**Hand-over after the visit to the children's hip clinic**

They need a pogo-stick hip abduction brace for children with Perthes disease. The child sits on a small seat on a strut. The left leg is held out to the side and never bears on the floor. This size is for a child of 30 kg. We expect 200 a year.

What they ask for:
- The seat carries 825 N, a running step.
- Hip abduction can be set anywhere from 30 to 45 degrees, to within one degree, and holds 30 N m.
- The ankle stays in line with the thigh at every abduction and length setting, and is held against 15 N m of twist about the strut. The foot, in the child's own shoe, is drawn slightly inward.
- The strut bends at least 90 degrees at the knee for sitting. Straight, it locks without help and holds 40 N m. The child frees it with a finger, at no more than 10 N.
- The seat height adjusts from 575 to 625 mm as the child grows.
- The floor contact is at most 65 by 80 mm, so that it clears the sound foot.
- The mass is 1.6 kg.

It must fit these limbs: a thigh 72 mm front to back above the knee and 98 mm at the groin, and an ankle 54 mm across.

It is worn all day, indoors and out, in sweat and rain. Nothing hard may stand out towards the skin. The orthotist makes all settings with hexagon keys and spanners.

Price is in the middle of the range: cost counts, but not before safety. We are an orthopaedic metal and leather workshop. There is no money for injection or die-casting tools, and one fitter assembles each brace.

---

**Where the weight goes**

A 30 kg child weighs 294 N, and 2.8 times that is the 825 N of a running step. It enters at the seat and leaves through a small foot. There are three more loads: 30 N m at the hip, 40 N m that tries to fold the knee, and 15 N m of twist from the ankle.

I put the strut almost under the seat, with the thigh socket swinging in a fork beside it. The socket could hang from its two arms alone, but then any weight on its upper edge would go through a few screws in plastic. Instead its inner wall rolls out to a level brim, which bears on a rubber rest on a ledge of the seat plate, close over the pivot. The arms are left mainly with the hip moment.

**Setting the hip angle**

A sector plate with a pin is the obvious lock. To stay within one degree its steps may be two degrees, which at a radius of 68 mm puts the holes 2.4 mm apart. If half of that stays metal, the pin is 1.2 mm thick, and 30 / 0.068 = 441 N shears it at 390 MPa. A turnbuckle has no steps. With right-hand and left-hand M6 threads it changes length by 2 mm a turn, about 1.7 degrees. Its lever about the pivot is 70 mm at 30 degrees and 64.5 mm at 45, so the worst force is 30 / 0.0645 = 465 N. The weakest section of an eye, 15.3 mm² beside its bore, sees 465 / 15.3 = 30 MPa. The threads lock themselves, and two jam nuts secure them.

Two turnbuckles would balance the socket, but the fitter would have to keep them equal. I take one, at the front where a spanner reaches it, and accept that it stands 54 mm off the socket's middle. It therefore twists the open shell with 465 × 0.054 = 25 N m. A 5 mm aluminium band runs from the turnbuckle round the inner side of the shell to its rear wall, to spread that. The eyes turn on small balls, so the shell's flexing does not bend the turnbuckle.

**A knee that locks itself**

A drop ring is simple, but somebody must push it down each time the child stands. I use a sprung pawl that hooks under a tooth. While the knee is bent the pawl rides on the round head of the tongue, and it drops in again when the leg is straight. The knee axis lies 7 mm behind the strut's centreline, so weight along the strut straightens the joint against a solid wall.

The tooth works 10.85 mm from the axis: 40 / 0.01085 = 3,690 N. Over a contact of 2.3 by 10 mm that is 160 MPa, so pawl and tongue are 420 stainless, hardened where they meet. The pawl's pin stands in line with this force, which therefore does not push the hook out. That 5 mm pin sees 94 MPa in double shear. The knee pin carries this force and, at worst, the 825 N as well, so its two bronze bushes see 4,510 / (2 × 8 × 6.15) = 46 MPa.

The spring starts at 21 N on a lever of 9.3 mm. The ball knob is 40 mm from the pawl's pin, so it starts to lift at 5 N and frees the knee at 8 N.

**Growing with the child**

There is a telescoping tube above the knee and another below, so the knee can follow the child's own. Each has four settings 10 mm apart. Clamping by friction would need 825 / (2 × 0.15) = 2,750 N on each of two opposed screws, and grease would undo it. I give the screws dog points that enter holes in the tube. Shared by two 3.5 mm points in a 1.5 mm wall, the weight makes 79 MPa of bearing pressure.

All tubes are 19 mm. The upper one is aluminium with a 2.5 mm wall. The lower one is longer and carries the ankle's arm, so it is 304 stainless with a 1.5 mm wall. That is twice as stiff in bending as the aluminium section, for about 90 g more.

The sleeves are aluminium, with bosses welded on to give the screws enough thread. Welding softens 6061. With a tube right out, 26 mm remains in the sleeve, and I estimate 207 MPa at its mouth. So every aluminium weldment is solution-treated and aged to T6 again before reaming, tapping and anodising.

**Following the ankle**

When the hip angle changes by 15 degrees, the ankle travels about 100 mm round the hip. A sliding arm for all of that would need a very long slot. I split the movement. The arm is an arc of 400 mm radius, centred 11 mm below the hip pivot, and the cuff slides 41 mm along it. The arm's collar moves up and down the lower tube in 15 mm steps. Two dog points in a row of holes stop it turning or dropping. At 15 N m each carries 857 N, or 163 MPa on the tube's wall. A leather tether runs from the arm to a loop round the shoe and draws the foot inward.

**The foot**

The sole is 58 by 72 mm, of rubber cured round an 8 mm aluminium plate. A step on one corner acts about 23 mm outside the 25 mm collar. If only a strip as wide as the collar resists it, a 5 mm plate would see 181 MPa. 6061-T6 endures only about 97 MPa, so daily running might crack it. At 8 mm it sees 181 × (5/8)² = 71 MPa.

**Making 200 a year**

With no moulding budget, flat metal parts are laser-cut, and those with bends go to the brake, the rolls or a mandrel. Round parts are turned and the knee is milled. The one mould is a simple press mould for the sole. The head (collar, cross rod, two fork plates and seat plate) is a stainless weldment with pilots that locate its parts, and its pivots are reamed in line after welding. The socket is 3 mm polypropylene, formed hot over a model of the thigh. Its screws enter flush sleeve nuts set in from the skin's side. Straps, belt and seat cover are leather, and the straps close with hook and loop tape at any length. Screws, hardened pins, plastic pivot bushes, wire loops, buckle and knob are bought. There are no cables or hoses.

**Assembly and service**

Weldments come first. The fitter presses the sleeves onto the knee's spigots, pins in the pawl, presses in the bushes, and adds tongue, pins, spring, cover and lever. The foot goes on the lower tube, then the ankle's arm, the knee, the upper tube and the head. The socket is built up with its band, arms and straps before it is pinned into the fork. The turnbuckle, cuff, tether, hangers and belt follow. At a fitting the orthotist backs out the dog-point screws, moves the part, and tightens them to 1.2 N m.

**Check against the brief**

- 825 N on the seat: missed for daily running, and to be tested. The sleeve mouth at the longest setting is the place to watch: it sees 207 MPa and 6061-T6 endures only about 97 MPa, so it may crack and drop the child. The sleeves need a thicker wall, to be worked out together with the knee's room to bend. The foot plate, at 71 MPa, stays below that limit. The foot collar grips only 27 mm of tube, in a wall just 0.5 mm thicker than the sleeve's, so it must be worked out with them.
- Abduction: 30 to 45 degrees, set without steps: met. The turnbuckle's eyes hold 30 N m at both ends: they see 30 MPa, and 303 stainless yields at about 205. The M4 screws that carry them take 465 × 0.0039 = 1.8 N m of bending, and whether their preload bears that is still to be worked out. I estimate that the plastic socket gives by about 3 degrees under the hip moment. That misses the one degree: metal stays must join the band to both arms, with their stiffness worked out. To be tested.
- Ankle in line with the thigh: missed at the longer settings. With both tubes at the setting next to their shortest, it holds over the whole range. With both right out, the collar runs out of holes above about 40 degrees, and at 45 degrees the cuff sits about 29 mm off the line. The cuff needs 30 mm more slide, 41 + 30 = 71 mm, and the tether's fixing must make way.
- 15 N m of twist: met, at 163 MPa on the tube's wall, where 304 yields at about 205. In the lower sleeve two such points may carry a running step as well: √(857² + 413²) / (3.5 × 1.5) = 181 MPa.
- Foot off the floor: met. At 30 degrees and the shortest setting, with the slide drawn in, the cuff's centre is still about 260 mm up.
- Foot drawn inward: to be set and tested on the child.
- Knee bend: met, 100 degrees. Release: met by calculation, 8 N, while nothing loads the hook; the friction that a folding load adds has yet to be calculated. Locking without help and holding 40 N m: to be tested.
- Seat height: met, 571 to 631 mm, unloaded.
- Floor contact: met, 58 by 72 mm.
- Thigh and ankle: met. The socket is 72 and 98 mm deep inside, and the lined cuff is 54 mm across.
- Nothing hard towards the skin: met in the socket, where every head is flush, and in the cuff, where felt covers them. The belt's wire loop would have little more than leather behind it, so the 5 mm felt of the hip pad runs on behind the loop. Screw heads on the sleeves and collars face the sound leg: missed there. The sleeves and collars need soft covers that open for the hexagon key and clear the moving parts. Felt and covers are to be tested on the child.
- Hexagon keys and spanners for all settings: met for the metal parts. Straps, hangers and tether are set by hand.
- Mass: missed. I estimate 1.86 kg, and the changes still to come add to it; the stainless lower tube and head are where to save. An aluminium tube returns only 90 of these 260 g or more: will the clinic accept a heavier brace?
- Sweat and rain: to be tested. The leather will wear first.
- Price: not costed.

**Cracks, a yielding socket and hard spots**

The model below still lacks the changes named in this list. Those to sleeves, socket and cuff slide, the soft covers, and the sums still open on foot collar, turnbuckle screws and knee lock hold up the release; the mass waits for the clinic's answer.

design.py (build123d, millimetres) builds the pieces and their assembly, and ends with product, the parts list, where each made piece names the folder of its shop programs. Its other words: bodies: what moves as one, the first standing still; joins: how the copies of a body hold; joints: a tree, each at 0 in the pose drawn; stops: copies that meet at the end of a range; loops: pins that close a linkage; couples: gears, screws, belts and cables; springs: their two ends; cables: drawn only; order: each copy with the way it comes from, and how far; show: about six seconds of the product at work; stands: false if it is held, hung or bolted down; set: formed after fitting; in_place: wound, tied or threaded where it sits; carries: the load of its use; yearly: how many are made in a year; spec: the ratings, loads, sizes and flows of such a product; tolerances: datums, sizes and fits that matter, by piece. Part 1 of 4:

FILE: design.py
"""Pogo-stick hip abduction brace for a child's left leg: +x points to the braced leg, -y is forward."""
import math
from collections import namedtuple
from functools import cache
from itertools import accumulate, pairwise

from build123d import *


# ---- Threads
PITCH = {4: 0.7, 5: 0.8, 6: 1.0}
CLEAR = {4: 4.5, 5: 5.5, 6: 6.6}
LEAD_IN = 0.5

# ---- Strut: two tubes, each telescoping in a sleeve
TUBE_D = 19
TUBE_BORE = 19.1  # seat for the 19 mm tube, which is ground to size
LOWER_WALL, UPPER_WALL = 1.5, 2.5
SLEEVE_D, SLEEVE_L = 24, 74
SLEEVE_SCREW = 11  # four M4 screws, from the knee end
CLAMP_AT = 13  # clamp screw and index screw, from the mouth
SLEEVE_CLAMPS = [(way, SLEEVE_L - CLAMP_AT) for way in (0, 180)]
TUBE_IN = 46  # length of tube in each sleeve
GROWTH = (-10, 0, 10, 20)  # settings of each tube, one index hole through both walls each
DOG_D, DOG_L, INDEX_HOLE = 3.5, 2.5, 3.6  # ISO 4753 long dog point of the M5 screws, and its hole in the tube
CLAMP_L, INDEX_L, INDEX_OUT = 14, 10, 1440  # degrees that free the tube
BOSS_HEX, BOSS_H = 9, 5.2  # welded on for each M5 screw
BOSS_HOLE, BOSS_PILOT_L = 7, 2.4  # with its pilot the thread is 1.5 d long
COLLAR_D = 25
COLLAR_SCREW_WAY = 225  # degrees from +x

# ---- Foot
SOLE_W, SOLE_L, SOLE_R = 58, 72, 10
SOLE_EDGE, SOLE_H, SOLE_CROWN, SOLE_BLEND = 14, 18, 8, 6  # height at the rim and in the middle, width of the slope, and its blend into the rim
TREAD_W, TREAD_DEEP, TREAD_AT = 3, 1.5, (-26, -14, 14, 26)
FOOT_PLATE_W, FOOT_PLATE_L, FOOT_PLATE_T, FOOT_PLATE_Z = 46, 60, 8, 7  # each step lands on its edge
FOOT_KEY_D, FOOT_KEY_X, FOOT_KEY_Y = 6, 14, 21  # holes that key the rubber
FOOT_SCREW_ROOM, SOLE_GRIP_D = 12, 24.4  # the rubber closes tightly on the collar
FOOT_DOWEL_D, FOOT_DOWEL_L, FOOT_DOWEL_OUT, FOOT_DOWEL_DEEP, FOOT_DOWEL_HOLE = 4, 10, 3.5, 7.2, 4.2  # they take the foot's twist off its screw
FOOT_DOWELS = ((-8.5, 0), (8.5, 0))  # at the sides, away from where heel and toe bend the plate
FOOT_COLLAR_L, FOOT_FLOOR, FOOT_SCREW = 36, 9, 22
FOOT_SCREW_WAYS = (COLLAR_SCREW_WAY, COLLAR_SCREW_WAY + 90)
FOOT_COLLAR_Z = FOOT_PLATE_Z + FOOT_PLATE_T

# ---- Knee: (y, z) are measured from its axis
KNEE_Z = 372
KNEE_BACK = 7  # the axis lies behind the load line, so that weight straightens the knee
KNEE_BEND = 100
BLOCK_W, BLOCK_W_LOW, BLOCK_WAIST = 28, 20, 6
BLOCK_TOP, BLOCK_BOTTOM, BLOCK_FRONT, BLOCK_REAR = 27, -17.5, -23, 11
BLOCK_HEEL = ((BLOCK_REAR, -4), (4, BLOCK_BOTTOM))
BLOCK_BEVEL = 1.5
SLOT_W, SLOT_TOP, SLOT_FLOOR, SLOT_R = 12.2, 24, -17, 3.1
WINDOW = (-12, 19.5)  # for the pawl, above the wall that stops extension
SPIGOT_D, SPIGOT_L, SPIGOT_BORE, SPIGOT_DEEP = TUBE_BORE + 0.05, 17, 7, 14  # pressed into its sleeve, so that the strut can't twist; the taps run out in the bore
COVER_T, COVER_BEVEL, COVER_SCREW_Z, COVER_THREAD = 3, 2.5, 23, 7
COVER_SLOT_W, COVER_SLOT, COVER_SLOT_BEVEL = 5, (-8, 1.5), 1
COVER_DOWEL_D, COVER_DOWEL_L, COVER_DOWEL, COVER_DOWEL_OUT = 2.5, 6, (9, 12), 1.5
KNEE_PIN_D, PAWL_PIN_D, STOP_PIN_D, KNEE_PIN_L = 8, 5, 5, 24  # the two thin pins end flush with the block
PIN_OVER, PIN_PRESS = 0.01, 0.01  # these m6 pins measure so much over their nominal size, and their holes are reamed so much under it
BUSH_D = 10  # H7 housing of the 8 mm plain bushes
KNEE_BUSH_L, KNEE_BUSH_FLANGE, KNEE_BUSH_BORE, KNEE_BUSH_PRESS = 7, 16, 8.06, 0.03  # one in each cheek, greased; pressing closes the bore to 8.03
KNEE_END_PLAY = 0.1  # of the tongue between the two flanges
TONGUE_T, TONGUE_R, CAM_R, CAM_END = 10, 9, 12, 86
NOTCH_Y, NOTCH_Z, NOTCH_R = -7.5, -10.5, 2.1
TONGUE_NECK = ((TONGUE_R, -8), (5.5, -15))
FLANGE_TOP, FLANGE_T, ROOT_R = -18.5, 1.5, 0.5
TOE_Z = -14.5  # where the tongue's toe meets the wall that stops extension
STOP_PIN = Vector(TONGUE_R + STOP_PIN_D / 2, -6.5).rotate(Axis.Z, KNEE_BEND)  # meets the tongue's back
PAWL_AT, PAWL_EYE, PAWL_T, PAWL_BORE = (-10.75, 15.5), 5.5, 12, 5.06  # the bore is greased
PAWL_FRONT, PAWL_SHOULDER, PAWL_FOOT, HOOK_TIP, HOOK_PLAY = -19.5, 5, -9, -9.7, 0.1
PAWL_NECK_Z = 2
PAWL_LIFT = 11  # degrees, until its foot meets the cover
SPRING_D, SPRING_WIRE, SPRING_COILS, SPRING_FREE, SPRING_L = 7, 1, 6, 14.5, 11.5  # the knob starts to lift at 5 N and frees the knee at 8 N
SPRING_AT, SPRING_TILT, SPRING_SEAT_D, SPRING_SEAT_R = (-22.8, 13.5), 40, 7.8, 0.5  # from its seat in the cover it slopes down along the way that its seat in the pawl moves
COVER_PAD, COVER_PAD_Z, COVER_PAD_T = (11, 6.5), 11.5, 3.5  # holds the upper half of that seat
SPRING = Pos(0, *SPRING_AT) * Rot(-90 - SPRING_TILT, 0, 0)
STEM_D, STEM_Z, STEM_START, STEM_RUN, STEM_R, STEM_ANGLE, STEM_END, STEM_THREAD = 4, -5, -10, 17, 4, 65, 8.5, 6
STEM_SEAT_D, STEM_SEAT = 4.05, -15.5  # the plain shank bears in the pawl up to there
KNOB_D, KNOB_H, KNOB_DEEP, KNOB_ON = 16, 15, 6, 5.5  # DIN 319 E16, M4
KNEE = Pos(0, KNEE_BACK, KNEE_Z)
UPPER_SLEEVE_Z = KNEE_Z + BLOCK_TOP
LOWER_SLEEVE_Z = KNEE_Z + FLANGE_TOP - FLANGE_T

# ---- Head and seat
HEAD_TOP, HEAD_L, HEAD_FLOOR, HEAD_SCREW = 574, 24, 3, 11
HEAD_SCREW_WAYS = (COLLAR_SCREW_WAY, COLLAR_SCREW_WAY - 90)  # both points sit in holes of the tube, so that the head can't twist
HEAD_CLAMPS = [(-way, HEAD_L - HEAD_SCREW) for way in HEAD_SCREW_WAYS]
HEAD_PILOT_D, WELD_PLAY = 10, 0.2  # pilots that locate the weldment
ROD_D, ROD_X, ROD_Z, ROD_END_D = 14, 13, 559, 12
ROD_BORE, ROD_BORE_L = 9.2, 100  # drilled from the rear for lightness; the front end, which takes the turnbuckle's moment, stays solid
PLATE_W, PLATE_T, PLATE_EYE = 18, 5, 9.5
REAR_PLATE_Z = 547
JOGGLE, JOGGLE_Z, PLATE_BEND_R = 6, (540, 515), 7
PIVOT_X, PIVOT_Z = 20, 574
PIVOT_ON_PLATE = (ROD_Z - PIVOT_Z, PIVOT_X - ROD_X)
PIVOT_D, PIVOT_PRESS, PIVOT_PLAY, PIVOT_MOUTH = 8, 0.04, 0.04, 8.6
PIVOT_HEAD_D, PIVOT_HEAD_H, PIVOT_THREAD_L, PIVOT_END_PLAY = 13, 2.5, 9, 0.15
LARGE_WASHER = (5.3, 15, 1)  # ISO 7093, M5
THRUST_T = 1  # bush flanges and washers
SEAT_X, SEAT_Y, SEAT_W, SEAT_L, SEAT_R = -12.5, -8, 41, 66, 12
SEAT_PLATE_T, CUSHION_T, SEAT_COVER_T = 3, 8, 1
LEDGE_W, LEDGE_END, LEDGE_R = 32, 23, 4  # the seat plate runs on under the socket's brim, as far as this x
BRIM_REST, BRIM_REST_T = (12, 24), 4  # on the ledge and over the pivot: the brim bears on it at every abduction
BRIM_PAD, BRIM_PAD_X = (18, 32), 18.5  # under the flap, it covers the brim's edge
FLAP_T, FLAP_TAPE, FLAP_TAPE_T = 3, (36, 30), 2
FLAP_PATH = ((-38, 14), (-17, 0), (20, 0), (42, 23))  # (y, z) across the saddle, from the seat's middle
FLAP_OUTLINE = ((-2, 62, 4), (24, 24, 24), (64, 24, 18), (88, 76, 7), (96, 50, 20), (81, 22, 30), (79, -41, 10), (3, -41, 10), (10, 16, 40))  # along it, inward, radius
LOWER_TUBE_Z = FOOT_COLLAR_Z + FOOT_FLOOR
LOWER_TUBE_L = LOWER_SLEEVE_Z - SLEEVE_L + TUBE_IN - LOWER_TUBE_Z
UPPER_TUBE_L = HEAD_TOP - HEAD_FLOOR - (UPPER_SLEEVE_Z + SLEEVE_L - TUBE_IN)

# ---- Thigh socket: x is outward, z runs up the thigh from the lower rim
ABDUCTION, ABDUCTION_RANGE = 38, (30, 45)
SOCKET_Y = -10
SOCKET = Pos(165, SOCKET_Y, 527) * Rot(0, -ABDUCTION, 0)
SOCKET_T, SOCKET_HALF, SOCKET_TAPER = 3, 39, 4  # wall, half depth at the lower rim, lean of front and rear walls
Side = namedtuple("Side", "way start lean bulge swell fullness")  # where the flat walls end at the rim and how far it stands out, each with its mm per mm
OUTER_SIDE, INNER_SIDE = Side(1, 6, 0, 30, 0.054, 2), Side(-1, -11, -0.24, 27, 0, 2.4)
BRIM_Z, BRIM_R = HEAD_TOP + SEAT_PLATE_T + BRIM_REST_T, 45  # the inner wall rolls out to a level brim beside the seat
RIM_R, RIM_BUFFED, EDGE_BREAK = 1.5, 0.01, 0.5  # the upper rim is rounded on the skin's side, and buffed on the outside like the holes
SOCKET_TRIM = ((-100, 0, 0), (25, 0, 17), (34, 120, 200), (28, 190, 18), (-30, 179, 110), (-63, 160, 70), (-100, 124, 0))  # x, z, radius
SOCKET_GAP = ((-5, 32), (15, 28), (120, 28), (195, 43))  # z, half width: a second cut from the side blunts the edges of the outer opening
VENT_D, VENTS = 9, ((-1, 108), (3, 62))
ARM_W, ARM_T, ARM_IN, ARM_ANGLE, ARM_L, ARM_SCREWS, ARM_END_R = 18, 3, 47, 12.5, 97, (58, 88), 6
PLATE_IN = ARM_IN + ARM_T + THRUST_T
BAND_W, BAND_Z, BAND_SCREWS, BAND_R, EAR_W, EAR_R = 18, 25, (-130, -50), 16, 15, 20
BAND_T, BAND_REAR_X, BAND_TAIL = 5, -12, 7  # it runs on to a third screw on the rear wall, which keeps the turnbuckle from twisting it
RIVET_HEAD_H, RIVET_HOLE, RIVET_SINK = 1.2, 4.2, 7.5  # rivets are countersunk flush on the skin's side
WallBush = namedtuple("WallBush", "spigot barrel rim fitting")  # a flush sleeve nut: its barrel is tight in the wall, and its spigot fits a reamed hole of the fitting
WALL_BUSH = {4: WallBush(6, 9, 12, BAND_T), 5: WallBush(8, 14, 17, ARM_T)}  # by thread
WALL_NIP = 0.4  # barrel and spigot are so much short, so that the screw clamps the plastic and can be tightened again
BUSH_LAND, BUSH_PRESS, BUSH_PLAY, SINK_RUN_OUT = 0.2, 0.08, 0.04, 2  # a countersink runs out so far where the wall is hollow
WALL_SCREW = {4: (8, 12), 5: (6, 15)}  # length, and the diameter of its captive washer
WALL_WASHER_T = 1
POST_SUNK, POST_KEY, POST_KEY_DEEP, POST_PLAY = 0.4, 5, 2, 0.1  # a post through the front wall draws it against a spacer behind the band's ear
SPACER_D, SPACER_WALL = 14, 2

# ---- Turnbuckle: M6, right-hand at the strut and left-hand at the socket
INNER_PIN_Z, OUTER_PIN_X = 501, -7
EYE_D, EYE_T, EYE_END, EYE_BORE = 10, 5, 6, 6.5
EYE_FLANGE, EYE_PIN_D, EYE_SCREW_HOLE = 0.8, 5.7, 4.1  # each eye turns on a bush that its screw clamps
EYE_BALL_D, EYE_PLAY = 6.45, 1.2  # the eye rocks on the bush's greased ball, so that the socket's flexing doesn't bend the turnbuckle
INNER_EYE, OUTER_EYE = (11.5, 14, 38), (22.5, 24, 48)  # from the pin: end of the flats, shoulder, end of the thread
BARREL_AT, BARREL_L, BARREL_D, BARREL_HEX, BARREL_HEX_L, BARREL_THREAD = 23.5, 80, 9, 10, 32, 23
BARREL_TURNS, TURNBUCKLE_LEAD = (-1740, 1460), 2 * PITCH[6]  # degrees for the range of abduction; mm a turn
JAM_NUT_H, JAM_OFF = 3, 1800  # degrees that it backs off
EAR_OUT = PLATE_IN + PLATE_T - JOGGLE
EYE_Y = SOCKET_Y - EAR_OUT - EYE_FLANGE - (EYE_T + EYE_PLAY) / 2

# ---- Outrigger. Its collar and the cuff's slide together put the cuff on the socket's axis: drawn in at the least abduction,
# and at the most with the slide right out and the collar at its top hole
ARC_X, ARC_Z, ARC_R, ARC_END = 20, 563, 400, 37
OUTRIGGER_W, OUTRIGGER_H, OUTRIGGER_END_R, OUTRIGGER_EDGE_R = 16, 15, 5, 1
OUTRIGGER_COLLAR_Z, OUTRIGGER_COLLAR_L, OUTRIGGER_SCREW, OUTRIGGER_TRAVEL = 155, 28, 13, (-104, 95)
OUTRIGGER_INDEX_WAY, OUTRIGGER_STEPS = COLLAR_SCREW_WAY - 120, range(-90, 91, 15)  # two screws at the rear enter a row of holes in the tube, so that the arm can't turn or drop
OUTRIGGER_INDEXES = [(OUTRIGGER_COLLAR_L + way * OUTRIGGER_STEPS.step) / 2 for way in (-1, 1)]
OUTRIGGER_CLAMPS = [(COLLAR_SCREW_WAY, OUTRIGGER_SCREW), *((OUTRIGGER_INDEX_WAY, z) for z in OUTRIGGER_INDEXES)]
ARC_TOP = ARC_R - OUTRIGGER_H / 2
BEAD_D = 3  # of the weld round its root
SLIDE_T, SLIDE_SCREWS, SLIDE_TRAVEL, SLIDE_TAIL = 4, (28.5, 32, 35.5), 6, 1  # angles along the arc
SLIDE_NOSE, TENON_W = 11, 8  # its tenon is plug-welded into the cuff plate
CHAPE_AT = 18.5
ARC = Pos(ARC_X, 0, ARC_Z)

# ---- Ankle cuff: x is outward, z runs up the leg
CUFF_R, CUFF_T, CUFF_H, CUFF_CORNER, CUFF_BEND, CUFF_ENDS = 31, 2, 46, 5, 23, (-220, 35)
CUFF_BAND_W, CUFF_BAND_Z, CUFF_BAND_END, CUFF_BAND_LAPS = 34, -5.5, 22, (5, 7)  # it runs so far past the rear and the front
CUFF_PLATE_T, CUFF_PLATE_H, CUFF_PLATE_Z, CUFF_RIVET_PITCH = 3, 27, -2, 17
CUFF_STRAP_Z, CUFF_SCREW_X = 0, -3
LINER_T = 2
CUFF = ARC * Rot(0, -ARC_END, 0) * Pos(SLIDE_NOSE + CUFF_R, 0, SLIDE_T / 2 - ARC_TOP - CUFF_PLATE_Z)

# ---- Straps. Angles go round the limb from its front; lifts are off the shell, to the strap's middle
STRAP_T, PAD_T, LAYER_GAP = 2, 3, 0.1
TAPE_T, TAPE_IN, TAPE_GAP = 1, 1, 15  # hook tape or loop tape; how far it stays from the strap's edge, and from the other tape
THIGH_HOOK_L, CUFF_HOOK_L, BELT_HOOK_L, HANGER_HOOK_L, SHOE_HOOK_L = 55, 42, 70, 55, 38  # at the end of each tail
STRAP_BARE, BELT_BARE, HANGER_BARE, SHOE_BARE = 14, 362, 66, 75  # loop tape covers the rest of that face, but for so much at the fixed end
MATED = 2 * TAPE_T
STITCH_D, STITCH_IN, STITCH_STEP, QUILT = 0.6, 2.5, 8, 14
WIDE_W, NARROW_W, PAD_W, PAD_UP = 38, 22, 46, 3
WIRE_D, LOOP_PITCH = 2.5, 8
ANCHOR_T, ANCHOR_RIVET, ANCHOR_END, CURL_R = 1.2, 12, 7, 1.4
CUFF_ANCHOR_DROP = 3  # on the cuff the hook reaches down past the band to the shell, which shuts it
WIDE_RIVETS = (-13, 13)
UPPER_STRAP_AT, LOWER_STRAP_AT = (4, 142), (13, 40)  # x, z of the loop's fixed bar
UPPER_RIVET_X, LOWER_RIVET_X = -4, 2  # on the rear wall
STRAP_END, LOWER_STRAP_END = 9, 7  # past the rivet; the lower strap ends beside the band
UPPER_LIFTS = ((15, 1, 9), (50, 1, 7), (90, 1, 5), (130, 1, 5))  # angle, inner layer, outer layer
LOWER_LIFTS = ((20, 2.5, 10.5), (45, 4, 12), (90, 9, 13), (135, 4, 8))
CUFF_LIFTS = ((20, 3, 11), (45, 4.5, 10.5), (90, 4.5, 8.5), (135, 4.5, 8.5))
TAB_W, TAB_T, TAB_BAR, TAB_END = 23, 1, 10, 8
TABS_AT = ((20, 79, 50, 25), (144, 78, 104, 50))  # angle and z of its rivet, its turn about that, and the tilt of its ring
HANGER_W, HANGER_RING, HANGER_FOLD, HANGER_KNEE, HANGER_PLAY, HANGER_TAIL, HANGER_BEND = 18, 11, 14, 22, 1, 80, 20
HANGER_VIA, HANGER_WAYS = (120, -30, 706), (35, 74)  # the front one swings out there; the ways of its width below and above
HANGER_SEAMS = ((-10, -12), (4, 28)), ((-6, -8),)  # on the hip plate
REAR_HANGER_SEWN = 35

# ---- Waist belt: x is outward, y backward, from the middle of the waist
WAIST = Pos(-31, SOCKET_Y, 760) * Rot(0, 3, 0) * Rot(25, 0, 0)
BELT_W, BELT_START, BELT_LOOP, BELT_BEND, BELT_FRONT_BEND = 40, (70, -70, 18), 10, 40, 70  # x, y and the way it faces; pitch of the loop
BELT_FACES = ((-10, 70, 180), (-82, 50, 215), (-110, 0, 270), (-80, -46, 325))
HIP_FACES = ((107, -36, 60), (114, 4, 95), (92, 42, 135), (50, 61, 168))  # front slot, front hanger, rear hanger, rear slot
HIP_BENDS = (20, 20, 30)
HIP_H, HIP_END, HIP_R, HIP_SLOT, FELT_T, FELT_RIM = 62, 13, 23, 8, 5, 4
LOOP_FELT, LOOP_FELT_BEND = (45, -56.5, 0), 15  # the hip pad begins there, and so lies behind the belt's wire loop too

# ---- Tether and shoe loop
TETHER_W, TETHER_T, CHAPE_T, CHAPE_YAW = 15, 2, 1.5, -24
BUCKLE = Pos(185, -22, 221) * Rot(0, 0, -27) * Rot(0, -4, 0) * Rot(20, 0, 0)
BUCKLE_L, BUCKLE_W, BUCKLE_WIRE = 32, 20, 3
TETHER_BUCKLED = ((-86, -26), (-46, -14), (-14, -2.6), (-5, 5), (3, 5), (12, -2.6), (36, -5))  # (x, z) through the buckle
TETHER_SAG, TETHER_TWISTS = (287, -69, 180), (-10, -29)  # a point where it hangs; the slope of its width before and after
TETHER_END, TETHER_RIVET = ((-19, -1), (7, -6)), (-1.5, -4.4)  # its last run, on the shoe loop
TETHER_HOLE, TETHER_PRONG, TETHER_PITCH, TETHER_POINT = 3.5, 7, 12, (12, 5)  # its tail tapers over so long to so wide
SHOE = Pos(354, -80, 162) * Rot(0, 21, 0) * Rot(14, 0, 0)
SHOE_W, SHOE_T, SHOE_R, SHOE_RING_AT, SHOE_FACES, SHOE_BEND = 22, 1.5, 32.5, -10, range(45, 296, 50), 20
SHOE_RING = 2 * (WIRE_D + SHOE_T + 0.2)
SHOE_FOLD, SHOE_TAIL_RISE, SHOE_TAIL_END = 8, (1.5, 0, 0), 8  # the tail turns round the ring and lies back over the first faces, so far off each, and a little further

# ---- Stitching: from and to along each strap, and whether it lies on the tapes' side
BELT_STITCHES = ((41, 79, True), (228, 360, True), (228, 620, False), (638, 842, False))
BELT_CROSS_SEAMS = ((32, True), (41, True), (254, False), (360, False))
STRAP_STITCHES = ((2, 122, False),), ((2, 112, False),), ((2, 84, False),)
HANGER_STITCHES = ((3, 74, False), (96, 208, False), (211, 272, True)), ((3, 76, False), (100, 212, False), (194, 252, True))
TETHER_STITCHES = ((13, 68, True), (120, 262, True), (126, 236, False))
HIP_PAD_SEAM = 181.5
HIP_HANGERS, SHOE_SEAM = (38, 114), 208  # the hangers cover this part of the hip plate

LOW = (Align.CENTER, Align.CENTER, Align.MIN)
HIGH = (Align.CENTER, Align.CENTER, Align.MAX)
X, Y, Z = Vector(1, 0, 0), Vector(0, 1, 0), Vector(0, 0, 1)


def sin(degrees):
    return math.sin(math.radians(degrees))


def cos(degrees):
    return math.cos(math.radians(degrees))


def tan(degrees):
    return math.tan(math.radians(degrees))


def polar(radius, degrees):
    return Vector(radius * cos(degrees), radius * sin(degrees))


def radial(way, radius, z):
    """A place on a tube's side, its z pointing outward."""
    return Rot(0, 0, way) * Pos(radius, 0, z) * Rot(0, 90, 0)


def on_arc(angle, radius):
    """A place on the outrigger, its z pointing to the arc's centre."""
    return Rot(0, -angle, 0) * Pos(0, 0, -radius)


def point(place, *at):
    return (place * Pos(*at)).position


def rounded_outline(corners):
    """A polygon of (x, y, radius)."""
    with BuildSketch() as outline:
        Polygon(*[corner[:2] for corner in corners], align=None)
        for x, y, radius in corners:
            if radius:
                fillet(outline.vertices().sort_by_distance((x, y))[0], radius)
    return outline.sketch


# ==== Sheet: a route gives the flats and bends, a blank is drawn flat, and fold_up bends the one along the other
Fold = namedtuple("Fold", "line angle radius length")  # line: where the bend starts in the blank, x across it
Route = namedtuple("Route", "thick k flats folds edges")  # flats: where each flat of the blank comes to lie
Sheet = namedtuple("Sheet", "blank route")


def slid(face, along=0.0, out=0.0, across=0.0):
    return Plane(face.from_local_coords((along, across, out)), face.x_dir, face.z_dir)


def backward(faces):
    return [Plane(face.origin, -face.x_dir, -face.z_dir) for face in faces[::-1]]


def moved(place, face):
    return Plane(place * Location(face))


def upright(x, y, angle, lift=0.0, z=0.0):
    """A face of a band round z, looking angle degrees from the front."""
    return slid(Plane((x, y, z), polar(1, angle), polar(1, angle - 90)), out=lift)


def through(points, across):
    """The faces of a strap that runs through points; across is the way of its width, one for all or one each."""
    points = [Vector(p) for p in points]
    ways = across if isinstance(across, list) else [across] * len(points)
    faces = [Plane(a, b - a, (b - a).cross(way)) for (a, b), way in zip(pairwise(points), ways)]
    return faces if len(faces) == 1 else [*faces[:-1], Plane(points[-1], faces[-1].x_dir, faces[-1].z_dir)]


def doubled(coming, leaving):
    """A strap that turns round a bar between the last origin of coming and the first of leaving."""
    a, b = coming[-1].origin, leaving[0].origin
    return [*coming, Plane((a + b) / 2, b - a, (b - a).cross(leaving[0].y_dir)), *leaving]


def sewn_end(face, thick, long, side):
    """A strap that begins on face: its end is folded round a bar and sewn to its outside (1) or inside (-1)."""
    near, far = side * (thick + LAYER_GAP), side * 4 * thick
    points = [(long, near), (long - 3 * thick, near), (3.5 * thick, far), (0, far)]
    return doubled(through([face.from_local_coords((x, 0, z)) for x, z in points], face.y_dir), [face])


def bar_in(face, thick, side):
    """Where the bar lies in a strap that turns round it at the origin of face."""
    return face.from_local_coords(((WIRE_D + thick) / 2 + 0.1, 0, side * 2 * thick))


def loop_between(a, b, across):
    """The place of a wire loop with its bars at a and b."""
    return Location(Plane(a, across, across.cross(b - a)))


def crossing(a, b):
    return a.origin + a.x_dir * ((b.origin - a.origin).dot(b.z_dir) / a.x_dir.dot(b.z_dir))


def bent(fold, thick, share=1.0):
    axis = thick + fold.radius if fold.angle > 0 else -fold.radius
    return Pos(0, 0, axis) * Rot(0, -fold.angle * share, 0) * Pos(0, 0, -axis)


def route(faces, thick, width, radii=None, k=0.5):
    """The way of a sheet whose middle lies on faces, from the first origin to the last. A bend with no radius is as wide as it can be."""
    corners = [faces[0].origin, *((crossing(a, b) + crossing(b, a)) / 2 for a, b in pairwise(faces)), faces[-1].origin]
    ways = [(b - a).normalized() for a, b in pairwise(corners)]
    sides = [face.z_dir.cross(way) for face, way in zip(faces, ways)]
    lines = [a.z_dir.cross(b.z_dir).normalized() for a, b in pairwise(faces)]
    lines = [sides[0], *(line * math.copysign(1, line.dot(side)) for line, side in zip(lines, sides)), sides[-1]]
    rooms = []
    for i, (way, side) in enumerate(zip(ways, sides)):
        slant = abs(lines[i].dot(way) / lines[i].dot(side) - lines[i + 1].dot(way) / lines[i + 1].dot(side))
        rooms.append(((corners[i + 1] - corners[i]).length - slant * width / 2 - 1.1 * thick) / (2 if 0 < i < len(ways) - 1 else 1))
    flats, folds, edges = [Location(Plane(corners[0] - faces[0].z_dir * thick / 2, ways[0], faces[0].z_dir))], [], []

    def edge(at, line, side):
        half = line * (width / 2 / line.dot(side))
        edges.append([Vector(*tuple(point(flats[-1].inverse(), at + half * way))[:2]) for way in (-1, 1)])

    edge(corners[0], lines[0], sides[0])
    for i, (a, b) in enumerate(pairwise(faces)):
        corner, line = corners[i + 1], lines[i + 1]
        angle = math.degrees(math.atan2(-a.z_dir.cross(b.z_dir).dot(line), a.z_dir.dot(b.z_dir)))
        square = line.dot(sides[i]), line.dot(sides[i + 1])
        widest = min(rooms[i] * square[0], rooms[i + 1] * square[1]) / tan(abs(angle) / 2) - thick / 2
        radius = (radii and radii[i]) or max(thick, min(math.floor(widest), 120))
        setback = (radius + thick / 2) * tan(abs(angle) / 2)
        start = corner - ways[i] * (setback / square[0])
        edge(start, line, sides[i])
        begins = flats[-1].inverse() * Location(Plane(start - a.z_dir * thick / 2, line.cross(a.z_dir), a.z_dir))
        folds.append(Fold(begins, angle, radius, math.radians(abs(angle)) * (radius + k * thick)))
        flats.append(flats[-1] * begins * bent(folds[-1], thick) * Pos(-folds[-1].length, 0, 0) * begins.inverse())
        edge(corner + ways[i + 1] * (setback / square[1]), line, sides[i + 1])
    edge(corners[-1], lines[-1], sides[-1])
    return Route(thick, k, flats, folds, edges)


def unrolled(way, flat, at):
    """Where a point on that flat lies in the blank."""
    return Vector(*tuple(point(way.flats[flat].inverse(), at))[:2])


def length(way):
    return (way.edges[-1][0].X + way.edges[-1][1].X) / 2


def strip(way, ends=(0, 0)):
    """The blank of a strap of even width, with the corners of its two ends rounded."""
    right, left = zip(*way.edges)
    corners = [*right, *left[::-1]]
    corners = [b for a, b, c in zip(corners[-1:] + corners, corners, corners[1:] + corners) if (b - a).normalized().cross((c - b).normalized()).length > 1e-4]
    with BuildSketch() as flat:
        Polygon(*corners, align=None)
        for end, radius in zip((way.edges[0], way.edges[-1]), ends):
            if radius:
                fillet([flat.vertices().sort_by_distance(corner)[0] for corner in end], radius)
    return flat.sketch


def parted(faces, line):
    """The faces before a line of the blank, and those after it."""
    before = line * Pos(-1000, 0) * Face.make_rect(2000, 2000)
    return [[f for face in faces if (cut := step(face, before)) for f in cut.faces() if f.area > 1e-6] for step in (Face.intersect, Face.cut)]


def rolled(zone, fold, thick):
    """A part of the blank that lies within a bend, bent."""
    first, last = (f(v.X for v in zone.vertices()) for f in (min, max))
    angle = fold.angle * (last - first) / fold.length
    steps, sections, spans = max(3, math.ceil(abs(angle) / 8)), [], []
    for i in range(steps + 1):
        x = first + (last - first) * i / steps
        on = zone if i in (0, steps) else zone.intersect(Edge.make_line((x, -500), (x, 500)))
        low, high = (f(v.Y for v in on.vertices() if abs(v.X - x) < 1e-4) for f in (min, max))
        spans.append(Vector(low, high))
        sections.append(bent(fold, thick, x / fold.length) * Wire.make_polygon([(0, low, 0), (0, high, 0), (0, high, thick), (0, low, thick)]))
    if all((span - spans[0]).length < 1e-6 for span in spans):
        centre = (0, 0, thick + fold.radius if angle > 0 else -fold.radius)
        return Solid.revolve(Face(sections[0]), abs(angle), Axis(centre, Y * -math.copysign(1, angle)))
    return Solid.make_loft(sections)


def fold_up(sheet):
    way, rest, solids = sheet.route, sheet.blank.faces(), []
    for flat, fold in zip(way.flats, way.folds):
        before, rest = parted(rest, fold.line)
        solids += [flat * Solid.extrude(face, Z * way.thick) for face in before]
        zones, rest = parted(rest, fold.line * Pos(fold.length, 0))
        zones = [fold.line.inverse() * zone for zone in zones]
        for x in [*sorted({round(v.X, 6) for zone in zones for v in zone.vertices() if 0.01 < v.X < fold.length - 0.01}), fold.length + 1]:
            before, zones = parted(zones, Pos(x, 0))
            solids += [flat * fold.line * rolled(zone, fold, way.thick) for zone in before if zone.area > 1e-3]
    solids += [way.flats[-1] * Solid.extrude(face, Z * way.thick) for face in rest]
    return solids[0].fuse(*solids[1:], glue=True, tol=1e-4)


def folded(sheet):
    with BuildPart() as part:
        add(fold_up(sheet))
    return part.part


def marks(way):
    """How far along a strap's middle line each flat begins and ends."""
    return [0, *accumulate(((b[0] + b[1] - a[0] - a[1]) / 2).length for a, b in pairwise(way.edges))]


def spot(way, along, across=0.0):
    """A point of a strap's blank, so far along its middle line and to the left of it."""
    ends = marks(way)
    i = sum(end < along for end in ends[1:-1])
    a, b = ((right + left) / 2 for right, left in way.edges[i : i + 2])
    ahead = (b - a).normalized()
    return a + ahead * (along - ends[i]) + Z.cross(ahead) * across


def laid(way, at, ahead):
    """The face that a point of the blank comes to lie on, its x pointing ahead."""
    place = way.flats[-1]
    for flat, fold in zip(way.flats, way.folds):
        past = max(point(fold.line.inverse(), at).X, 0)
        if past < fold.length:
            place = flat * fold.line * bent(fold, way.thick, past / fold.length) * Pos(-past, 0, 0) * fold.line.inverse()
            break
    return moved(place, Plane(at, ahead, Z))


def lining(way, first, last, width, thick, top=True):
    """The route of a layer that lies on a strap from first to last, on the top of its blank or underneath."""
    ends, straight = marks(way), 2 * thick
    bends = [i for i in range(len(way.folds)) if ends[2 * i + 2] > first + straight and ends[2 * i + 1] < last - straight]
    stops = [first + straight, *((ends[2 * i] + ends[2 * i + 1]) / 2 for i in bends[1:]), last - straight]
    faces = [slid(laid(way, spot(way, at), spot(way, at + 0.1) - spot(way, at)), out=way.thick + thick / 2 if top else -thick / 2) for at in stops]
    faces[0], faces[-1] = slid(faces[0], -straight), slid(faces[-1], straight)
    radii = [way.folds[i].radius + (-thick if (way.folds[i].angle > 0) == top else way.thick) for i in bends]
    return route(faces, thick, width, radii)


# ==== Foot
def make_sole():
    with BuildPart() as sole:
        with BuildSketch():
            RectangleRounded(SOLE_W, SOLE_L, SOLE_R)
        extrude(amount=SOLE_H, taper=2)
        chamfer(sole.edges().group_by(Axis.Z)[-1], SOLE_CROWN, SOLE_H - SOLE_EDGE, reference=sole.faces().sort_by(Axis.Z)[-1])
        fillet(sole.edges().group_by(Axis.Z)[-3], SOLE_BLEND)
        with Locations(*[(0, y, 0) for y in TREAD_AT]):
            Box(SOLE_W, TREAD_W, TREAD_DEEP, align=LOW, mode=Mode.SUBTRACT)
        with Locations((0, 0, FOOT_COLLAR_Z)):
            Cylinder(SOLE_GRIP_D / 2, SOLE_H, align=LOW, mode=Mode.SUBTRACT)
        Cylinder(FOOT_SCREW_ROOM / 2, FOOT_COLLAR_Z, align=LOW, mode=Mode.SUBTRACT)
        with Locations((0, 0, FOOT_PLATE_Z)):
            add(make_foot_plate(), mode=Mode.SUBTRACT)
            with Locations(*FOOT_DOWELS):
                Cylinder(FOOT_DOWEL_HOLE / 2, FOOT_PLATE_T, align=LOW, mode=Mode.SUBTRACT)
    return sole.part


def foot_plate_blank():
    with BuildSketch() as flat:
        RectangleRounded(FOOT_PLATE_W, FOOT_PLATE_L, FOOT_KEY_D)
        Circle(CLEAR[6] / 2, mode=Mode.SUBTRACT)
        with GridLocations(2 * FOOT_KEY_X, 2 * FOOT_KEY_Y, 2, 2):
            Circle(FOOT_KEY_D / 2, mode=Mode.SUBTRACT)
        with Locations(*FOOT_DOWELS):
            Circle(FOOT_DOWEL_HOLE / 2, mode=Mode.SUBTRACT)
    return flat.sketch


def make_foot_plate():
    with BuildPart() as plate:
        extrude(foot_plate_blank(), amount=FOOT_PLATE_T)
    return plate.part


def collar(outside, long, floor, screws):
    """A socket for the strut tube, open at the top, with a hole for a screw boss at each (way, z)."""
    with BuildPart() as part:
        Cylinder(outside / 2, long, align=LOW)
        with Locations((0, 0, floor)):
            Cylinder(TUBE_BORE / 2, long, align=LOW, mode=Mode.SUBTRACT)
        chamfer([e for e in part.edges().filter_by(GeomType.CIRCLE) if not floor or abs(e.arc_center.Z - floor) > 0.1], LEAD_IN)
        with Locations(*[radial(way, outside / 2, z) for way, z in screws]):
            Hole(BOSS_HOLE / 2, outside / 3)
    return part.part


def make_boss():
    """Its origin lies on the collar's outside."""
    with BuildPart() as boss:
        with BuildSketch():
            RegularPolygon(BOSS_HEX / 2, 6, major_radius=False)
        extrude(amount=BOSS_H)
        with BuildSketch(Plane.XZ):
            Polygon((BOSS_HEX / 2, BOSS_H), (BOSS_HEX, BOSS_H), (BOSS_HEX, BOSS_H - BOSS_HEX / 2), align=None)
        revolve(axis=Axis.Z, mode=Mode.SUBTRACT)
        Cylinder((BOSS_HOLE - WELD_PLAY) / 2, BOSS_PILOT_L, align=HIGH)
        Hole(5 / 2)
    return boss.part


def make_foot_collar():
    with BuildPart() as part:
        add(collar(COLLAR_D, FOOT_COLLAR_L, FOOT_FLOOR, [(way, FOOT_SCREW) for way in FOOT_SCREW_WAYS]))
        Cylinder(6 / 2, FOOT_FLOOR, align=LOW, mode=Mode.SUBTRACT)
        with Locations(*FOOT_DOWELS):
            Cylinder((FOOT_DOWEL_D - PIN_PRESS) / 2, FOOT_DOWEL_DEEP, align=LOW, mode=Mode.SUBTRACT)
    return part.part


# ==== Strut
# Places of the dog points' holes; z runs from the end of the tube that is in the sleeve
INDEX_HOLES = [radial(way, TUBE_D / 2, TUBE_IN - CLAMP_AT - step) for way, _ in SLEEVE_CLAMPS for step in GROWTH]
LOWER_TUBE_HOLES = [
    *INDEX_HOLES, *(radial(-way, TUBE_D / 2, LOWER_TUBE_L + FOOT_FLOOR - FOOT_SCREW) for way in FOOT_SCREW_WAYS),
    *(radial(-OUTRIGGER_INDEX_WAY, TUBE_D / 2, LOWER_TUBE_Z + LOWER_TUBE_L - OUTRIGGER_COLLAR_Z - z) for z in sorted({z + step for z in OUTRIGGER_INDEXES for step in OUTRIGGER_STEPS}))]
UPPER_TUBE_HOLES = [*INDEX_HOLES, *(radial(way, TUBE_D / 2, UPPER_TUBE_L + HEAD_FLOOR + HEAD_SCREW - HEAD_L) for way in HEAD_SCREW_WAYS)]


def tube(long, wall, holes):
    with BuildPart() as part:
        with BuildSketch():
            Circle(TUBE_D / 2)
            Circle(TUBE_D / 2 - wall, mode=Mode.SUBTRACT)
        extrude(amount=long)
        chamfer([e for e in part.edges().filter_by(GeomType.CIRCLE) if e.radius > TUBE_D / 2 - 0.1], LEAD_IN)
        with Locations(*holes):
            Hole(INDEX_HOLE / 2, TUBE_D / 2)
    return part.part


def make_lower_tube():
    return tube(LOWER_TUBE_L, LOWER_WALL, LOWER_TUBE_HOLES)


def make_upper_tube():
    return tube(UPPER_TUBE_L, UPPER_WALL, UPPER_TUBE_HOLES)


def make_sleeve():
    with BuildPart() as sleeve:
        add(collar(SLEEVE_D, SLEEVE_L, 0, SLEEVE_CLAMPS))
        with Locations(*[radial(way, SLEEVE_D / 2, SLEEVE_SCREW) for way in range(0, 360, 90)]):
            Hole(CLEAR[4] / 2, SLEEVE_D / 3)
    return sleeve.part


# ==== Knee
def spigot():
    """Pressed into a sleeve with the holes in line; four M4 screws secure it."""
    with BuildPart() as part:
        Cylinder(SPIGOT_D / 2, SPIGOT_L, align=LOW)
        chamfer(part.edges().sort_by(Axis.Z)[-1], LEAD_IN)
        with Locations((0, 0, SPIGOT_L)):
            Hole(SPIGOT_BORE / 2, SPIGOT_DEEP)
        with Locations(*[radial(way, SPIGOT_D / 2, SLEEVE_SCREW) for way in range(0, 360, 90)]):
            Hole(4 / 2, SPIGOT_D / 2)
    return part.part


def shield():
    """The knee's outline from the front."""
    half = [(BLOCK_W_LOW / 2, BLOCK_BOTTOM), (BLOCK_W / 2, BLOCK_WAIST), (BLOCK_W / 2, BLOCK_TOP)]
    return [*half, *[(-x, z) for x, z in half[::-1]]]


def shield_plate(front, rear, bevel, bevelled):
    with BuildPart() as plate:
        with BuildSketch(Plane.XZ.offset(-rear)):
            Polygon(*shield(), align=None)
        extrude(amount=rear - front)
        chamfer(plate.faces().sort_by(Axis.Y)[bevelled].edges().filter_by(Axis.X, reverse=True), bevel)
    return plate.part


BLOCK_HOLES = (((0, 0), BUSH_D), (PAWL_AT, PAWL_PIN_D - PIN_PRESS), ((STOP_PIN.X, STOP_PIN.Y), STOP_PIN_D - PIN_PRESS))


def make_knee_block():
    with BuildPart() as block:
        add(shield_plate(BLOCK_FRONT, BLOCK_REAR, BLOCK_BEVEL, -1))
        with BuildSketch(Plane.YZ):
            Polygon(BLOCK_HEEL[0], BLOCK_HEEL[1], (BLOCK_REAR, BLOCK_BOTTOM), align=None)
        extrude(amount=BLOCK_W, both=True, mode=Mode.SUBTRACT)
        for start, (low, high) in ((SLOT_FLOOR, (2 * BLOCK_BOTTOM, SLOT_TOP)), (BLOCK_FRONT, WINDOW)):
            with BuildSketch(Plane.XZ.offset(-start)):
                with Locations((0, (low + high) / 2)):
                    RectangleRounded(SLOT_W, high - low, SLOT_R)
            extrude(amount=start - BLOCK_REAR, mode=Mode.SUBTRACT)
        with BuildSketch(Plane.YZ):
            for at, d in BLOCK_HOLES:
                with Locations(at):
                    Circle(d / 2)
        extrude(amount=BLOCK_W, both=True, mode=Mode.SUBTRACT)
        with Locations(Plane.XZ.offset(-BLOCK_FRONT)):
            with Locations((0, COVER_SCREW_Z)):
                Hole(4 / 2, COVER_THREAD)
                Hole((4 - PITCH[4]) / 2, COVER_THREAD + 1.5)
            with Locations(COVER_DOWEL):
                Hole((COVER_DOWEL_D - PIN_PRESS) / 2, COVER_DOWEL_L)
        with Locations((0, -KNEE_BACK, BLOCK_TOP)):
            add(spigot())
    return block.part


KNEE_FLANGE_T = (SLOT_W - TONGUE_T - KNEE_END_PLAY) / 2


def make_knee_bush():
    """Pressed into a cheek from the slot; the tongue runs against its flange."""
    with BuildPart() as bush:
        Cylinder(KNEE_BUSH_FLANGE / 2, KNEE_FLANGE_T, align=LOW)
        Cylinder((BUSH_D + KNEE_BUSH_PRESS) / 2, KNEE_BUSH_L, align=LOW)
        chamfer(bush.edges().sort_by(Axis.Z)[-1], 0.3)
        Hole(KNEE_BUSH_BORE / 2)
    return bush.part


def spring_room():
    """Its two ends are the seats in cover and pawl."""
    with BuildPart() as room:
        Cylinder(SPRING_SEAT_D / 2, SPRING_L, align=LOW)
        fillet(room.edges().filter_by(GeomType.CIRCLE), SPRING_SEAT_R)
    return room.part


def cover_pad():
    with BuildSketch() as pad:
        with Locations((0, COVER_PAD_Z + COVER_PAD[1] / 2)):
            RectangleRounded(*COVER_PAD, 1)
    return Plane.XZ.offset(-BLOCK_FRONT) * pad.sketch


def make_knee_cover():
    with BuildPart() as cover:
        add(shield_plate(BLOCK_FRONT - COVER_T, BLOCK_FRONT, COVER_BEVEL, 0))
        with BuildSketch(Plane.XZ.offset(-BLOCK_FRONT)):
            with Locations((0, sum(COVER_SLOT) / 2)):
                SlotOverall(COVER_SLOT[1] - COVER_SLOT[0], COVER_SLOT_W, rotation=90)
        extrude(amount=COVER_T, mode=Mode.SUBTRACT)
        chamfer(cover.faces().sort_by(Axis.Y)[0].inner_wires().edges(), COVER_SLOT_BEVEL)
        extrude(cover_pad(), amount=-COVER_PAD_T)
        with Locations(SPRING):
            add(spring_room(), mode=Mode.SUBTRACT)
        with Locations(Plane.XZ.offset(-BLOCK_FRONT)):
            with Locations((0, COVER_SCREW_Z)):
                Cylinder(CLEAR[4] / 2, COVER_T, align=LOW, mode=Mode.SUBTRACT)
            with Locations(COVER_DOWEL):
                Cylinder(COVER_DOWEL_D / 2 + 0.1, COVER_DOWEL_OUT + 0.2, align=LOW, mode=Mode.SUBTRACT)
    return cover.part


def tongue_outline():
    """A tooth for the pawl, a cam that the pawl rides on while the knee is bent, and a toe that stops extension."""
    ramp = CAM_END - math.degrees(math.acos(TONGUE_R / CAM_R))
    with BuildSketch() as outline:
        with BuildLine():
            FilletPolyline((SLOT_FLOOR, NOTCH_Z), (NOTCH_Y, NOTCH_Z), (NOTCH_Y, 0), (-CAM_R, 0), radius=NOTCH_R)
            RadiusArc((-CAM_R, 0), polar(CAM_R, CAM_END), CAM_R)
            Line(polar(CAM_R, CAM_END), polar(TONGUE_R, ramp))
            RadiusArc(polar(TONGUE_R, ramp), (TONGUE_R, 0), TONGUE_R)
            heel = (TONGUE_NECK[1][0], FLANGE_TOP)
            FilletPolyline((TONGUE_R, 0), *TONGUE_NECK, heel, radius=2 * NOTCH_R)
            Polyline(heel, (SLOT_FLOOR, FLANGE_TOP), (SLOT_FLOOR, NOTCH_Z))
        make_face()
    return outline.sketch


def tongue_flange():
    """The lower sleeve seats on it; the tongue's root is rounded."""
    with BuildPart() as flange:
        Box(2 * SLEEVE_D, 2 * SLEEVE_D, FLANGE_T, align=HIGH)
        with Locations((0, SLOT_FLOOR + KNEE_BACK)):
            Box(TONGUE_T, SLEEVE_D, 2 * ROOT_R, align=(Align.CENTER, Align.MIN, Align.MIN))
        fillet(flange.faces().filter_by(Plane.XY).sort_by(Axis.Z)[1].inner_wires().edges(), ROOT_R)
        Cylinder(SLEEVE_D / 2, 4 * FLANGE_T, mode=Mode.INTERSECT)
    return flange.part


def make_knee_tongue():
    with BuildPart() as tongue:
        extrude(Plane.YZ * tongue_outline(), amount=TONGUE_T / 2, both=True)
        Cylinder((KNEE_PIN_D - PIN_PRESS) / 2, TONGUE_T, rotation=(0, 90, 0), mode=Mode.SUBTRACT)
        with Locations((0, -KNEE_BACK, FLANGE_TOP)):
            add(tongue_flange())
        with Locations(Pos(0, -KNEE_BACK, FLANGE_TOP - FLANGE_T) * Rot(180, 0, 0)):
            add(spigot())
    return tongue.part


def pawl_outline():
    """A hook that hangs under its pin, in line with the tooth's force; its back rests on the cam."""
    pin = Vector(PAWL_AT)
    back = math.degrees(math.atan2(pin.Y, pin.X) + math.acos((CAM_R + PAWL_EYE) / pin.length))
    toe = pin.X + (BLOCK_FRONT - pin.X + (pin.Y - PAWL_FOOT) * sin(PAWL_LIFT)) / cos(PAWL_LIFT)
    shoulder = Vector(PAWL_FRONT, PAWL_SHOULDER) - pin
    front = math.degrees(math.atan2(shoulder.Y, shoulder.X) - math.acos(PAWL_EYE / shoulder.length))
    relief = Vector(-CAM_R, NOTCH_R - HOOK_PLAY)
    with BuildSketch() as outline:
        Polygon((toe, PAWL_FOOT), (HOOK_TIP, PAWL_FOOT), (HOOK_TIP, -HOOK_PLAY), (-CAM_R, -HOOK_PLAY), polar(CAM_R, back) + polar(2 * NOTCH_R, back + 90),
                pin - polar(PAWL_EYE, back), pin + polar(PAWL_EYE, front), pin + shoulder, (PAWL_FRONT, PAWL_NECK_Z), align=None)
        with Locations(pin):
            Circle(PAWL_EYE)
        with Locations(relief):
            Circle(NOTCH_R, mode=Mode.SUBTRACT)
    return outline.sketch


def make_pawl():
    with BuildPart() as pawl:
        extrude(Plane.YZ * pawl_outline(), amount=PAWL_T / 2, both=True)
        with Locations((0, *PAWL_AT)):
            Cylinder(PAWL_BORE / 2, PAWL_T, rotation=(0, 90, 0), mode=Mode.SUBTRACT)
        with Locations(SPRING):
            add(spring_room(), mode=Mode.SUBTRACT)
        with Locations(Plane.XZ.offset(-PAWL_FRONT)):
            with Locations((0, STEM_Z)):
                CounterBoreHole(STEM_D / 2, STEM_SEAT_D / 2, STEM_SEAT - PAWL_FRONT, HOOK_TIP - PAWL_FRONT)
    return pawl.part


STEM_TIP = Pos(0, -STEM_RUN, -STEM_R) * Rot(STEM_ANGLE, 0, 0) * Pos(0, -STEM_END, STEM_R) * Rot(90, 0, 0)


def make_lock_stem():
    corner = Vector(0, -STEM_RUN - STEM_R * tan(STEM_ANGLE / 2), 0)
    with BuildPart() as stem:
        with BuildLine():
            FilletPolyline((0, 0, 0), corner, STEM_TIP.position, radius=STEM_R)
        with BuildSketch(Plane.XZ):
            Circle(STEM_D / 2)
        sweep()
    return stem.part


def ring(bore, outside, thick):
    with BuildPart() as part:
        with BuildSketch():
            Circle(outside / 2)
            Circle(bore / 2, mode=Mode.SUBTRACT)
        extrude(amount=thick)
    return part.part


def make_lock_spring():
    return ring(SPRING_D - 2 * SPRING_WIRE, SPRING_D, SPRING_L)


# ==== Head: collar, cross rod, two plates and the seat plate, TIG welded
def make_head_collar():
    with BuildPart() as part:
        add(collar(SLEEVE_D, HEAD_L, HEAD_FLOOR, HEAD_CLAMPS))
        Cylinder((HEAD_PILOT_D - WELD_PLAY) / 2, SEAT_PLATE_T, align=HIGH)
    return part.part

def make_cross_rod():
    with BuildPart() as rod:
        Cylinder(ROD_D / 2, 2 * PLATE_IN)
        Cylinder((ROD_END_D - WELD_PLAY) / 2, 2 * (PLATE_IN + PLATE_T))
        chamfer(rod.edges().group_by(Axis.Z)[0] + rod.edges().group_by(Axis.Z)[-1], LEAD_IN)
        with Locations(Pos(0, 0, -PLATE_IN - PLATE_T) * Rot(180, 0, 0)):
            Hole(ROD_BORE / 2, ROD_BORE_L)
        with Locations((-ROD_X, 0, SOCKET_Y)):
            Cylinder(SLEEVE_D / 2, 2 * ROD_D, rotation=(90, 0, 0), mode=Mode.SUBTRACT)  # saddle for the collar
    return rod.part


def head_plate_outline(bottom):
    """A head plate from its pivot down to bottom: x runs down from the cross rod, y outward."""
    pivot = PIVOT_ON_PLATE
    knuckle = pivot[0] + pivot[1] - 1
    with BuildSketch() as flat:
        with BuildLine():
            FilletPolyline((bottom, -PLATE_W / 2), (knuckle + 3, -PLATE_W / 2), Vector(pivot) + polar(PLATE_EYE, 225), radius=PLATE_W / 2)
            Polyline(Vector(pivot) + polar(PLATE_EYE, 225), (pivot[0], PLATE_W / 2), (bottom, PLATE_W / 2), (bottom, -PLATE_W / 2))
        make_face()
        with Locations(pivot):
            Circle(PLATE_EYE)
        fillet(flat.vertices().sort_by_distance((pivot[0] + PLATE_EYE, PLATE_W / 2))[0], PLATE_T)
        with Locations(pivot):
            Circle(PIVOT_D / 2, mode=Mode.SUBTRACT)
        Circle(ROD_END_D / 2, mode=Mode.SUBTRACT)
    return flat.sketch


@cache
def front_plate_sheet():
    """Its origin is on the cross rod, in the plate's inner face."""
    top, low = -PLATE_T / 2, JOGGLE - PLATE_T / 2
    faces = through([(0, top, 0), (0, top, JOGGLE_Z[0] - ROD_Z), (0, low, JOGGLE_Z[1] - ROD_Z), (0, low, INNER_PIN_Z - ROD_Z)], X)
    way = route(faces, PLATE_T, PLATE_W, [PLATE_BEND_R] * 2, 0.43)
    with BuildSketch() as flat:
        add(head_plate_outline(length(way) + PLATE_W / 2 - 1))
        fillet(flat.vertices().group_by(Axis.X)[-1], PLATE_T)
        with Locations((length(way), 0)):
            Circle(4 / 2, mode=Mode.SUBTRACT)
    return Sheet(flat.sketch, way)


def make_front_plate():
    with BuildPart() as plate:
        add(fold_up(front_plate_sheet()))
        with Locations(front_plate_sheet().route.flats[0] * Pos(*PIVOT_ON_PLATE, PLATE_T)):
            CounterSinkHole(PIVOT_D / 2, PIVOT_MOUTH / 2, PLATE_T, 90)
    return plate.part


def rear_plate_blank():
    with BuildSketch() as flat:
        add(head_plate_outline(ROD_Z - REAR_PLATE_Z))
        fillet(flat.vertices().group_by(Axis.X)[-1], 1)
    return flat.sketch


def make_rear_plate():
    with BuildPart() as plate:
        extrude(rear_plate_blank(), amount=PLATE_T)
        with Locations(Pos(*PIVOT_ON_PLATE) * Rot(180, 0, 0)):
            CounterSinkHole(PIVOT_D / 2, PIVOT_MOUTH / 2, PLATE_T, 90)
    return plate.part


PIVOT_SHANK = PLATE_T + 2 * THRUST_T + ARM_T + PIVOT_END_PLAY


def pivot_pin_profile():
    """(radius, z) from the thread's tip to the underside of the head."""
    run, tight, tip = (PIVOT_D - PIVOT_PLAY) / 2, (PIVOT_D + PIVOT_PRESS) / 2, -PIVOT_SHANK - PIVOT_THREAD_L
    return [(2, tip), (2.5, tip + LEAD_IN), (2.5, -PIVOT_SHANK - 1.6), (1.9, -PIVOT_SHANK - 1.6), (1.9, -PIVOT_SHANK), (run - 0.3, -PIVOT_SHANK), (run, 0.3 - PIVOT_SHANK),
            (run, -PLATE_T), (tight, 0.3 - PLATE_T), (tight, 0), (PIVOT_HEAD_D / 2, 0)]


def make_pivot_pin():
    profile = pivot_pin_profile()
    with BuildPart() as pin:
        with BuildSketch(Plane.XZ):
            with BuildLine():
                Polyline((0, PIVOT_HEAD_H), (0, profile[0][1]), *profile, (PIVOT_HEAD_D / 2, 1))
                TangentArc((0, PIVOT_HEAD_H), (PIVOT_HEAD_D / 2, 1), tangent=(1, 0))
            make_face()
        revolve(axis=Axis.Z)
    return pin.part


# ==== Seat
def seat_blank(grow=0.0):
    with BuildSketch() as flat:
        RectangleRounded(SEAT_W + 2 * grow, SEAT_L + 2 * grow, SEAT_R + grow)
    return flat.sketch


def seat_plate_blank():
    with BuildSketch() as flat:
        add(seat_blank())
        Rectangle(LEDGE_END - SEAT_X, LEDGE_W, align=(Align.MIN, Align.CENTER))
        fillet([corner for corner in flat.vertices() if corner.X > 0 and abs(corner.Y) < LEDGE_W / 2 + 0.1], LEDGE_R)
        with Locations((-SEAT_X, -SEAT_Y)):
            Circle(HEAD_PILOT_D / 2, mode=Mode.SUBTRACT)
    return flat.sketch


def make_seat_plate():
    with BuildPart() as plate:
        extrude(seat_plate_blank(), amount=SEAT_PLATE_T)
    return plate.part


def make_seat_cushion():
    with BuildPart() as cushion:
        extrude(seat_blank(), amount=CUSHION_T)
    return cushion.part


def make_seat_top():
    with BuildPart() as top:
        extrude(seat_blank(SEAT_COVER_T), amount=SEAT_COVER_T)
    return top.part


SEAT_H = SEAT_PLATE_T + CUSHION_T


@cache
def seat_side_sheet():
    x, y, lift = SEAT_W / 2, SEAT_L / 2, SEAT_COVER_T / 2
    faces = [upright(*face, lift) for face in ((x, 0.2, 90), (0, y, 180), (-x, 0, 270), (0, -y, 0), (x, -0.2, 90))]
    way = route(faces, SEAT_COVER_T, SEAT_H, [SEAT_R] * 4)
    with BuildSketch() as flat:
        add(strip(way))
        with Locations((0, -SEAT_H / 2), (length(way), -SEAT_H / 2)):
            Rectangle(LEDGE_W + 2 * LEDGE_R, 2 * SEAT_PLATE_T, mode=Mode.SUBTRACT)  # for the ledge
    return Sheet(flat.sketch, way)


def make_seat_side():
    with BuildPart() as side:
        add(fold_up(seat_side_sheet()))
    return side.part


def seat_tape_blank():
    with BuildSketch() as flat:
        RectangleRounded(*FLAP_TAPE, 3)
    return flat.sketch


def make_seat_tape():
    with BuildPart() as tape:
        extrude(seat_tape_blank(), amount=FLAP_TAPE_T)
    return tape.part


@cache
def seat_flap_sheet():
    way = route(through([(0, y, z + FLAP_T / 2) for y, z in FLAP_PATH], -X), FLAP_T, 0, [4 * FLAP_T] * 2)
    return Sheet(rounded_outline(FLAP_OUTLINE), way)


def make_seat_flap():
    with BuildPart() as flap:
        add(fold_up(seat_flap_sheet()))
    return flap.part


FLAP_Z = SEAT_H + SEAT_COVER_T + FLAP_TAPE_T
BRIM_PAD_T = HEAD_TOP + FLAP_Z - BRIM_Z - SOCKET_T


def brim_blank(size):
    with BuildSketch() as flat:
        RectangleRounded(*size, LEDGE_R)
    return flat.sketch


def make_brim_rest():
    with BuildPart() as rest:
        extrude(brim_blank(BRIM_REST), amount=BRIM_REST_T)
    return rest.part


def make_brim_pad():
    with BuildPart() as pad:
        extrude(brim_blank(BRIM_PAD), amount=BRIM_PAD_T)
    return pad.part


# ==== Thigh socket
def socket_half(z):
    return SOCKET_HALF + z * tan(SOCKET_TAPER)


def brim_reach(z):
    """How far inward the middle of the inner wall lies: it runs straight up, round an arc, and on along the level brim."""
    wall, level = math.degrees(math.atan(-INNER_SIDE.lean)), 90 - ABDUCTION
    foot, height = INNER_SIDE.bulge - INNER_SIDE.start + BRIM_R / cos(wall), BRIM_Z - BRIM_R - SOCKET.position.Z
    centre = (height + foot * sin(ABDUCTION)) / (cos(ABDUCTION) - tan(wall) * sin(ABDUCTION))
    turn = math.degrees(math.asin(min(max((z - centre) / BRIM_R, sin(wall)), sin(level))))
    return foot + centre * tan(wall) - BRIM_R / cos(turn) + (z - centre) * tan(turn)


def socket_rim(side, turn, z):
    """A point of the rounded inner or outer side, from the front wall (turn -90) to the rear wall (90), and the way that it faces."""
    power = 2 / side.fullness
    across, deep = side.way * abs(cos(turn)) ** power, math.copysign(abs(sin(turn)) ** power, turn)
    starts = [(side.start + side.lean * at, at) for at in (z, z + 0.01)]
    bulges = [brim_reach(at) + x if side is INNER_SIDE else side.bulge + side.swell * at for x, at in starts]
    low, high = (Vector(x + bulge * across, socket_half(at) * deep, at) for (x, at), bulge in zip(starts, bulges))
    out = Vector(side.way * abs(cos(turn)) ** (2 - power) / bulges[0], math.copysign(abs(sin(turn)) ** (2 - power), turn) / socket_half(z))
    return low, Z.cross(out).cross(high - low).normalized()


def under_rim(side, turn, z, inside):
    """The point at the same height that lies so far inside the wall."""
    over = z
    for _ in range(4):
        at, out = socket_rim(side, turn, over)
        over = z + out.Z * inside
    return Vector(at.X - out.X * inside, at.Y - out.Y * inside, z)


def thigh(inside, first, last):
    """The shape of the socket's outside, or with inside the model that it is formed on."""
    sections = []
    for i in range(21):
        z = first + (last - first) * i / 20
        outer, inner = ([under_rim(side, side.way * turn, z, inside) for turn in range(-90, 91, 10)] for side in (OUTER_SIDE, INNER_SIDE))
        sections.append(Wire([Edge.make_spline(outer, [X, -X], scale=False), Edge.make_line(outer[-1], inner[0]), Edge.make_spline(inner, [-X, X], scale=False), Edge.make_line(inner[-1], outer[0])]))
    return Solid.make_loft(sections)


def front_wall(x, z, lift=0.0):
    return slid(Plane((x, -socket_half(z), z), X, (0, -cos(SOCKET_TAPER), -sin(SOCKET_TAPER))), out=lift)


def rear_wall(x, z, lift=0.0):
    return slid(Plane((x, socket_half(z), z), -X, (0, cos(SOCKET_TAPER), -sin(SOCKET_TAPER))), out=lift)


def socket_wall(angle, z, lift=0.0):
    """The face that touches the socket where it looks angle degrees from the front."""
    side = OUTER_SIDE if sin(angle) > 0 else INNER_SIDE
    ratio = SOCKET_HALF * abs(cos(angle)) / (side.bulge * abs(sin(angle)))
    turn = math.copysign(math.degrees(math.atan(ratio ** (1 / (2 - 2 / side.fullness)))), -cos(angle))
    at, above = (socket_rim(side, turn, height)[0] for height in (z, z + 1))
    return slid(Plane(at, polar(1, angle), polar(1, angle).cross(above - at)), out=lift)


PIVOT = point(SOCKET.inverse(), PIVOT_X, SOCKET_Y, PIVOT_Z)
ARM_WAY = Vector(cos(ARM_ANGLE - ABDUCTION), 0, sin(ARM_ANGLE - ABDUCTION))
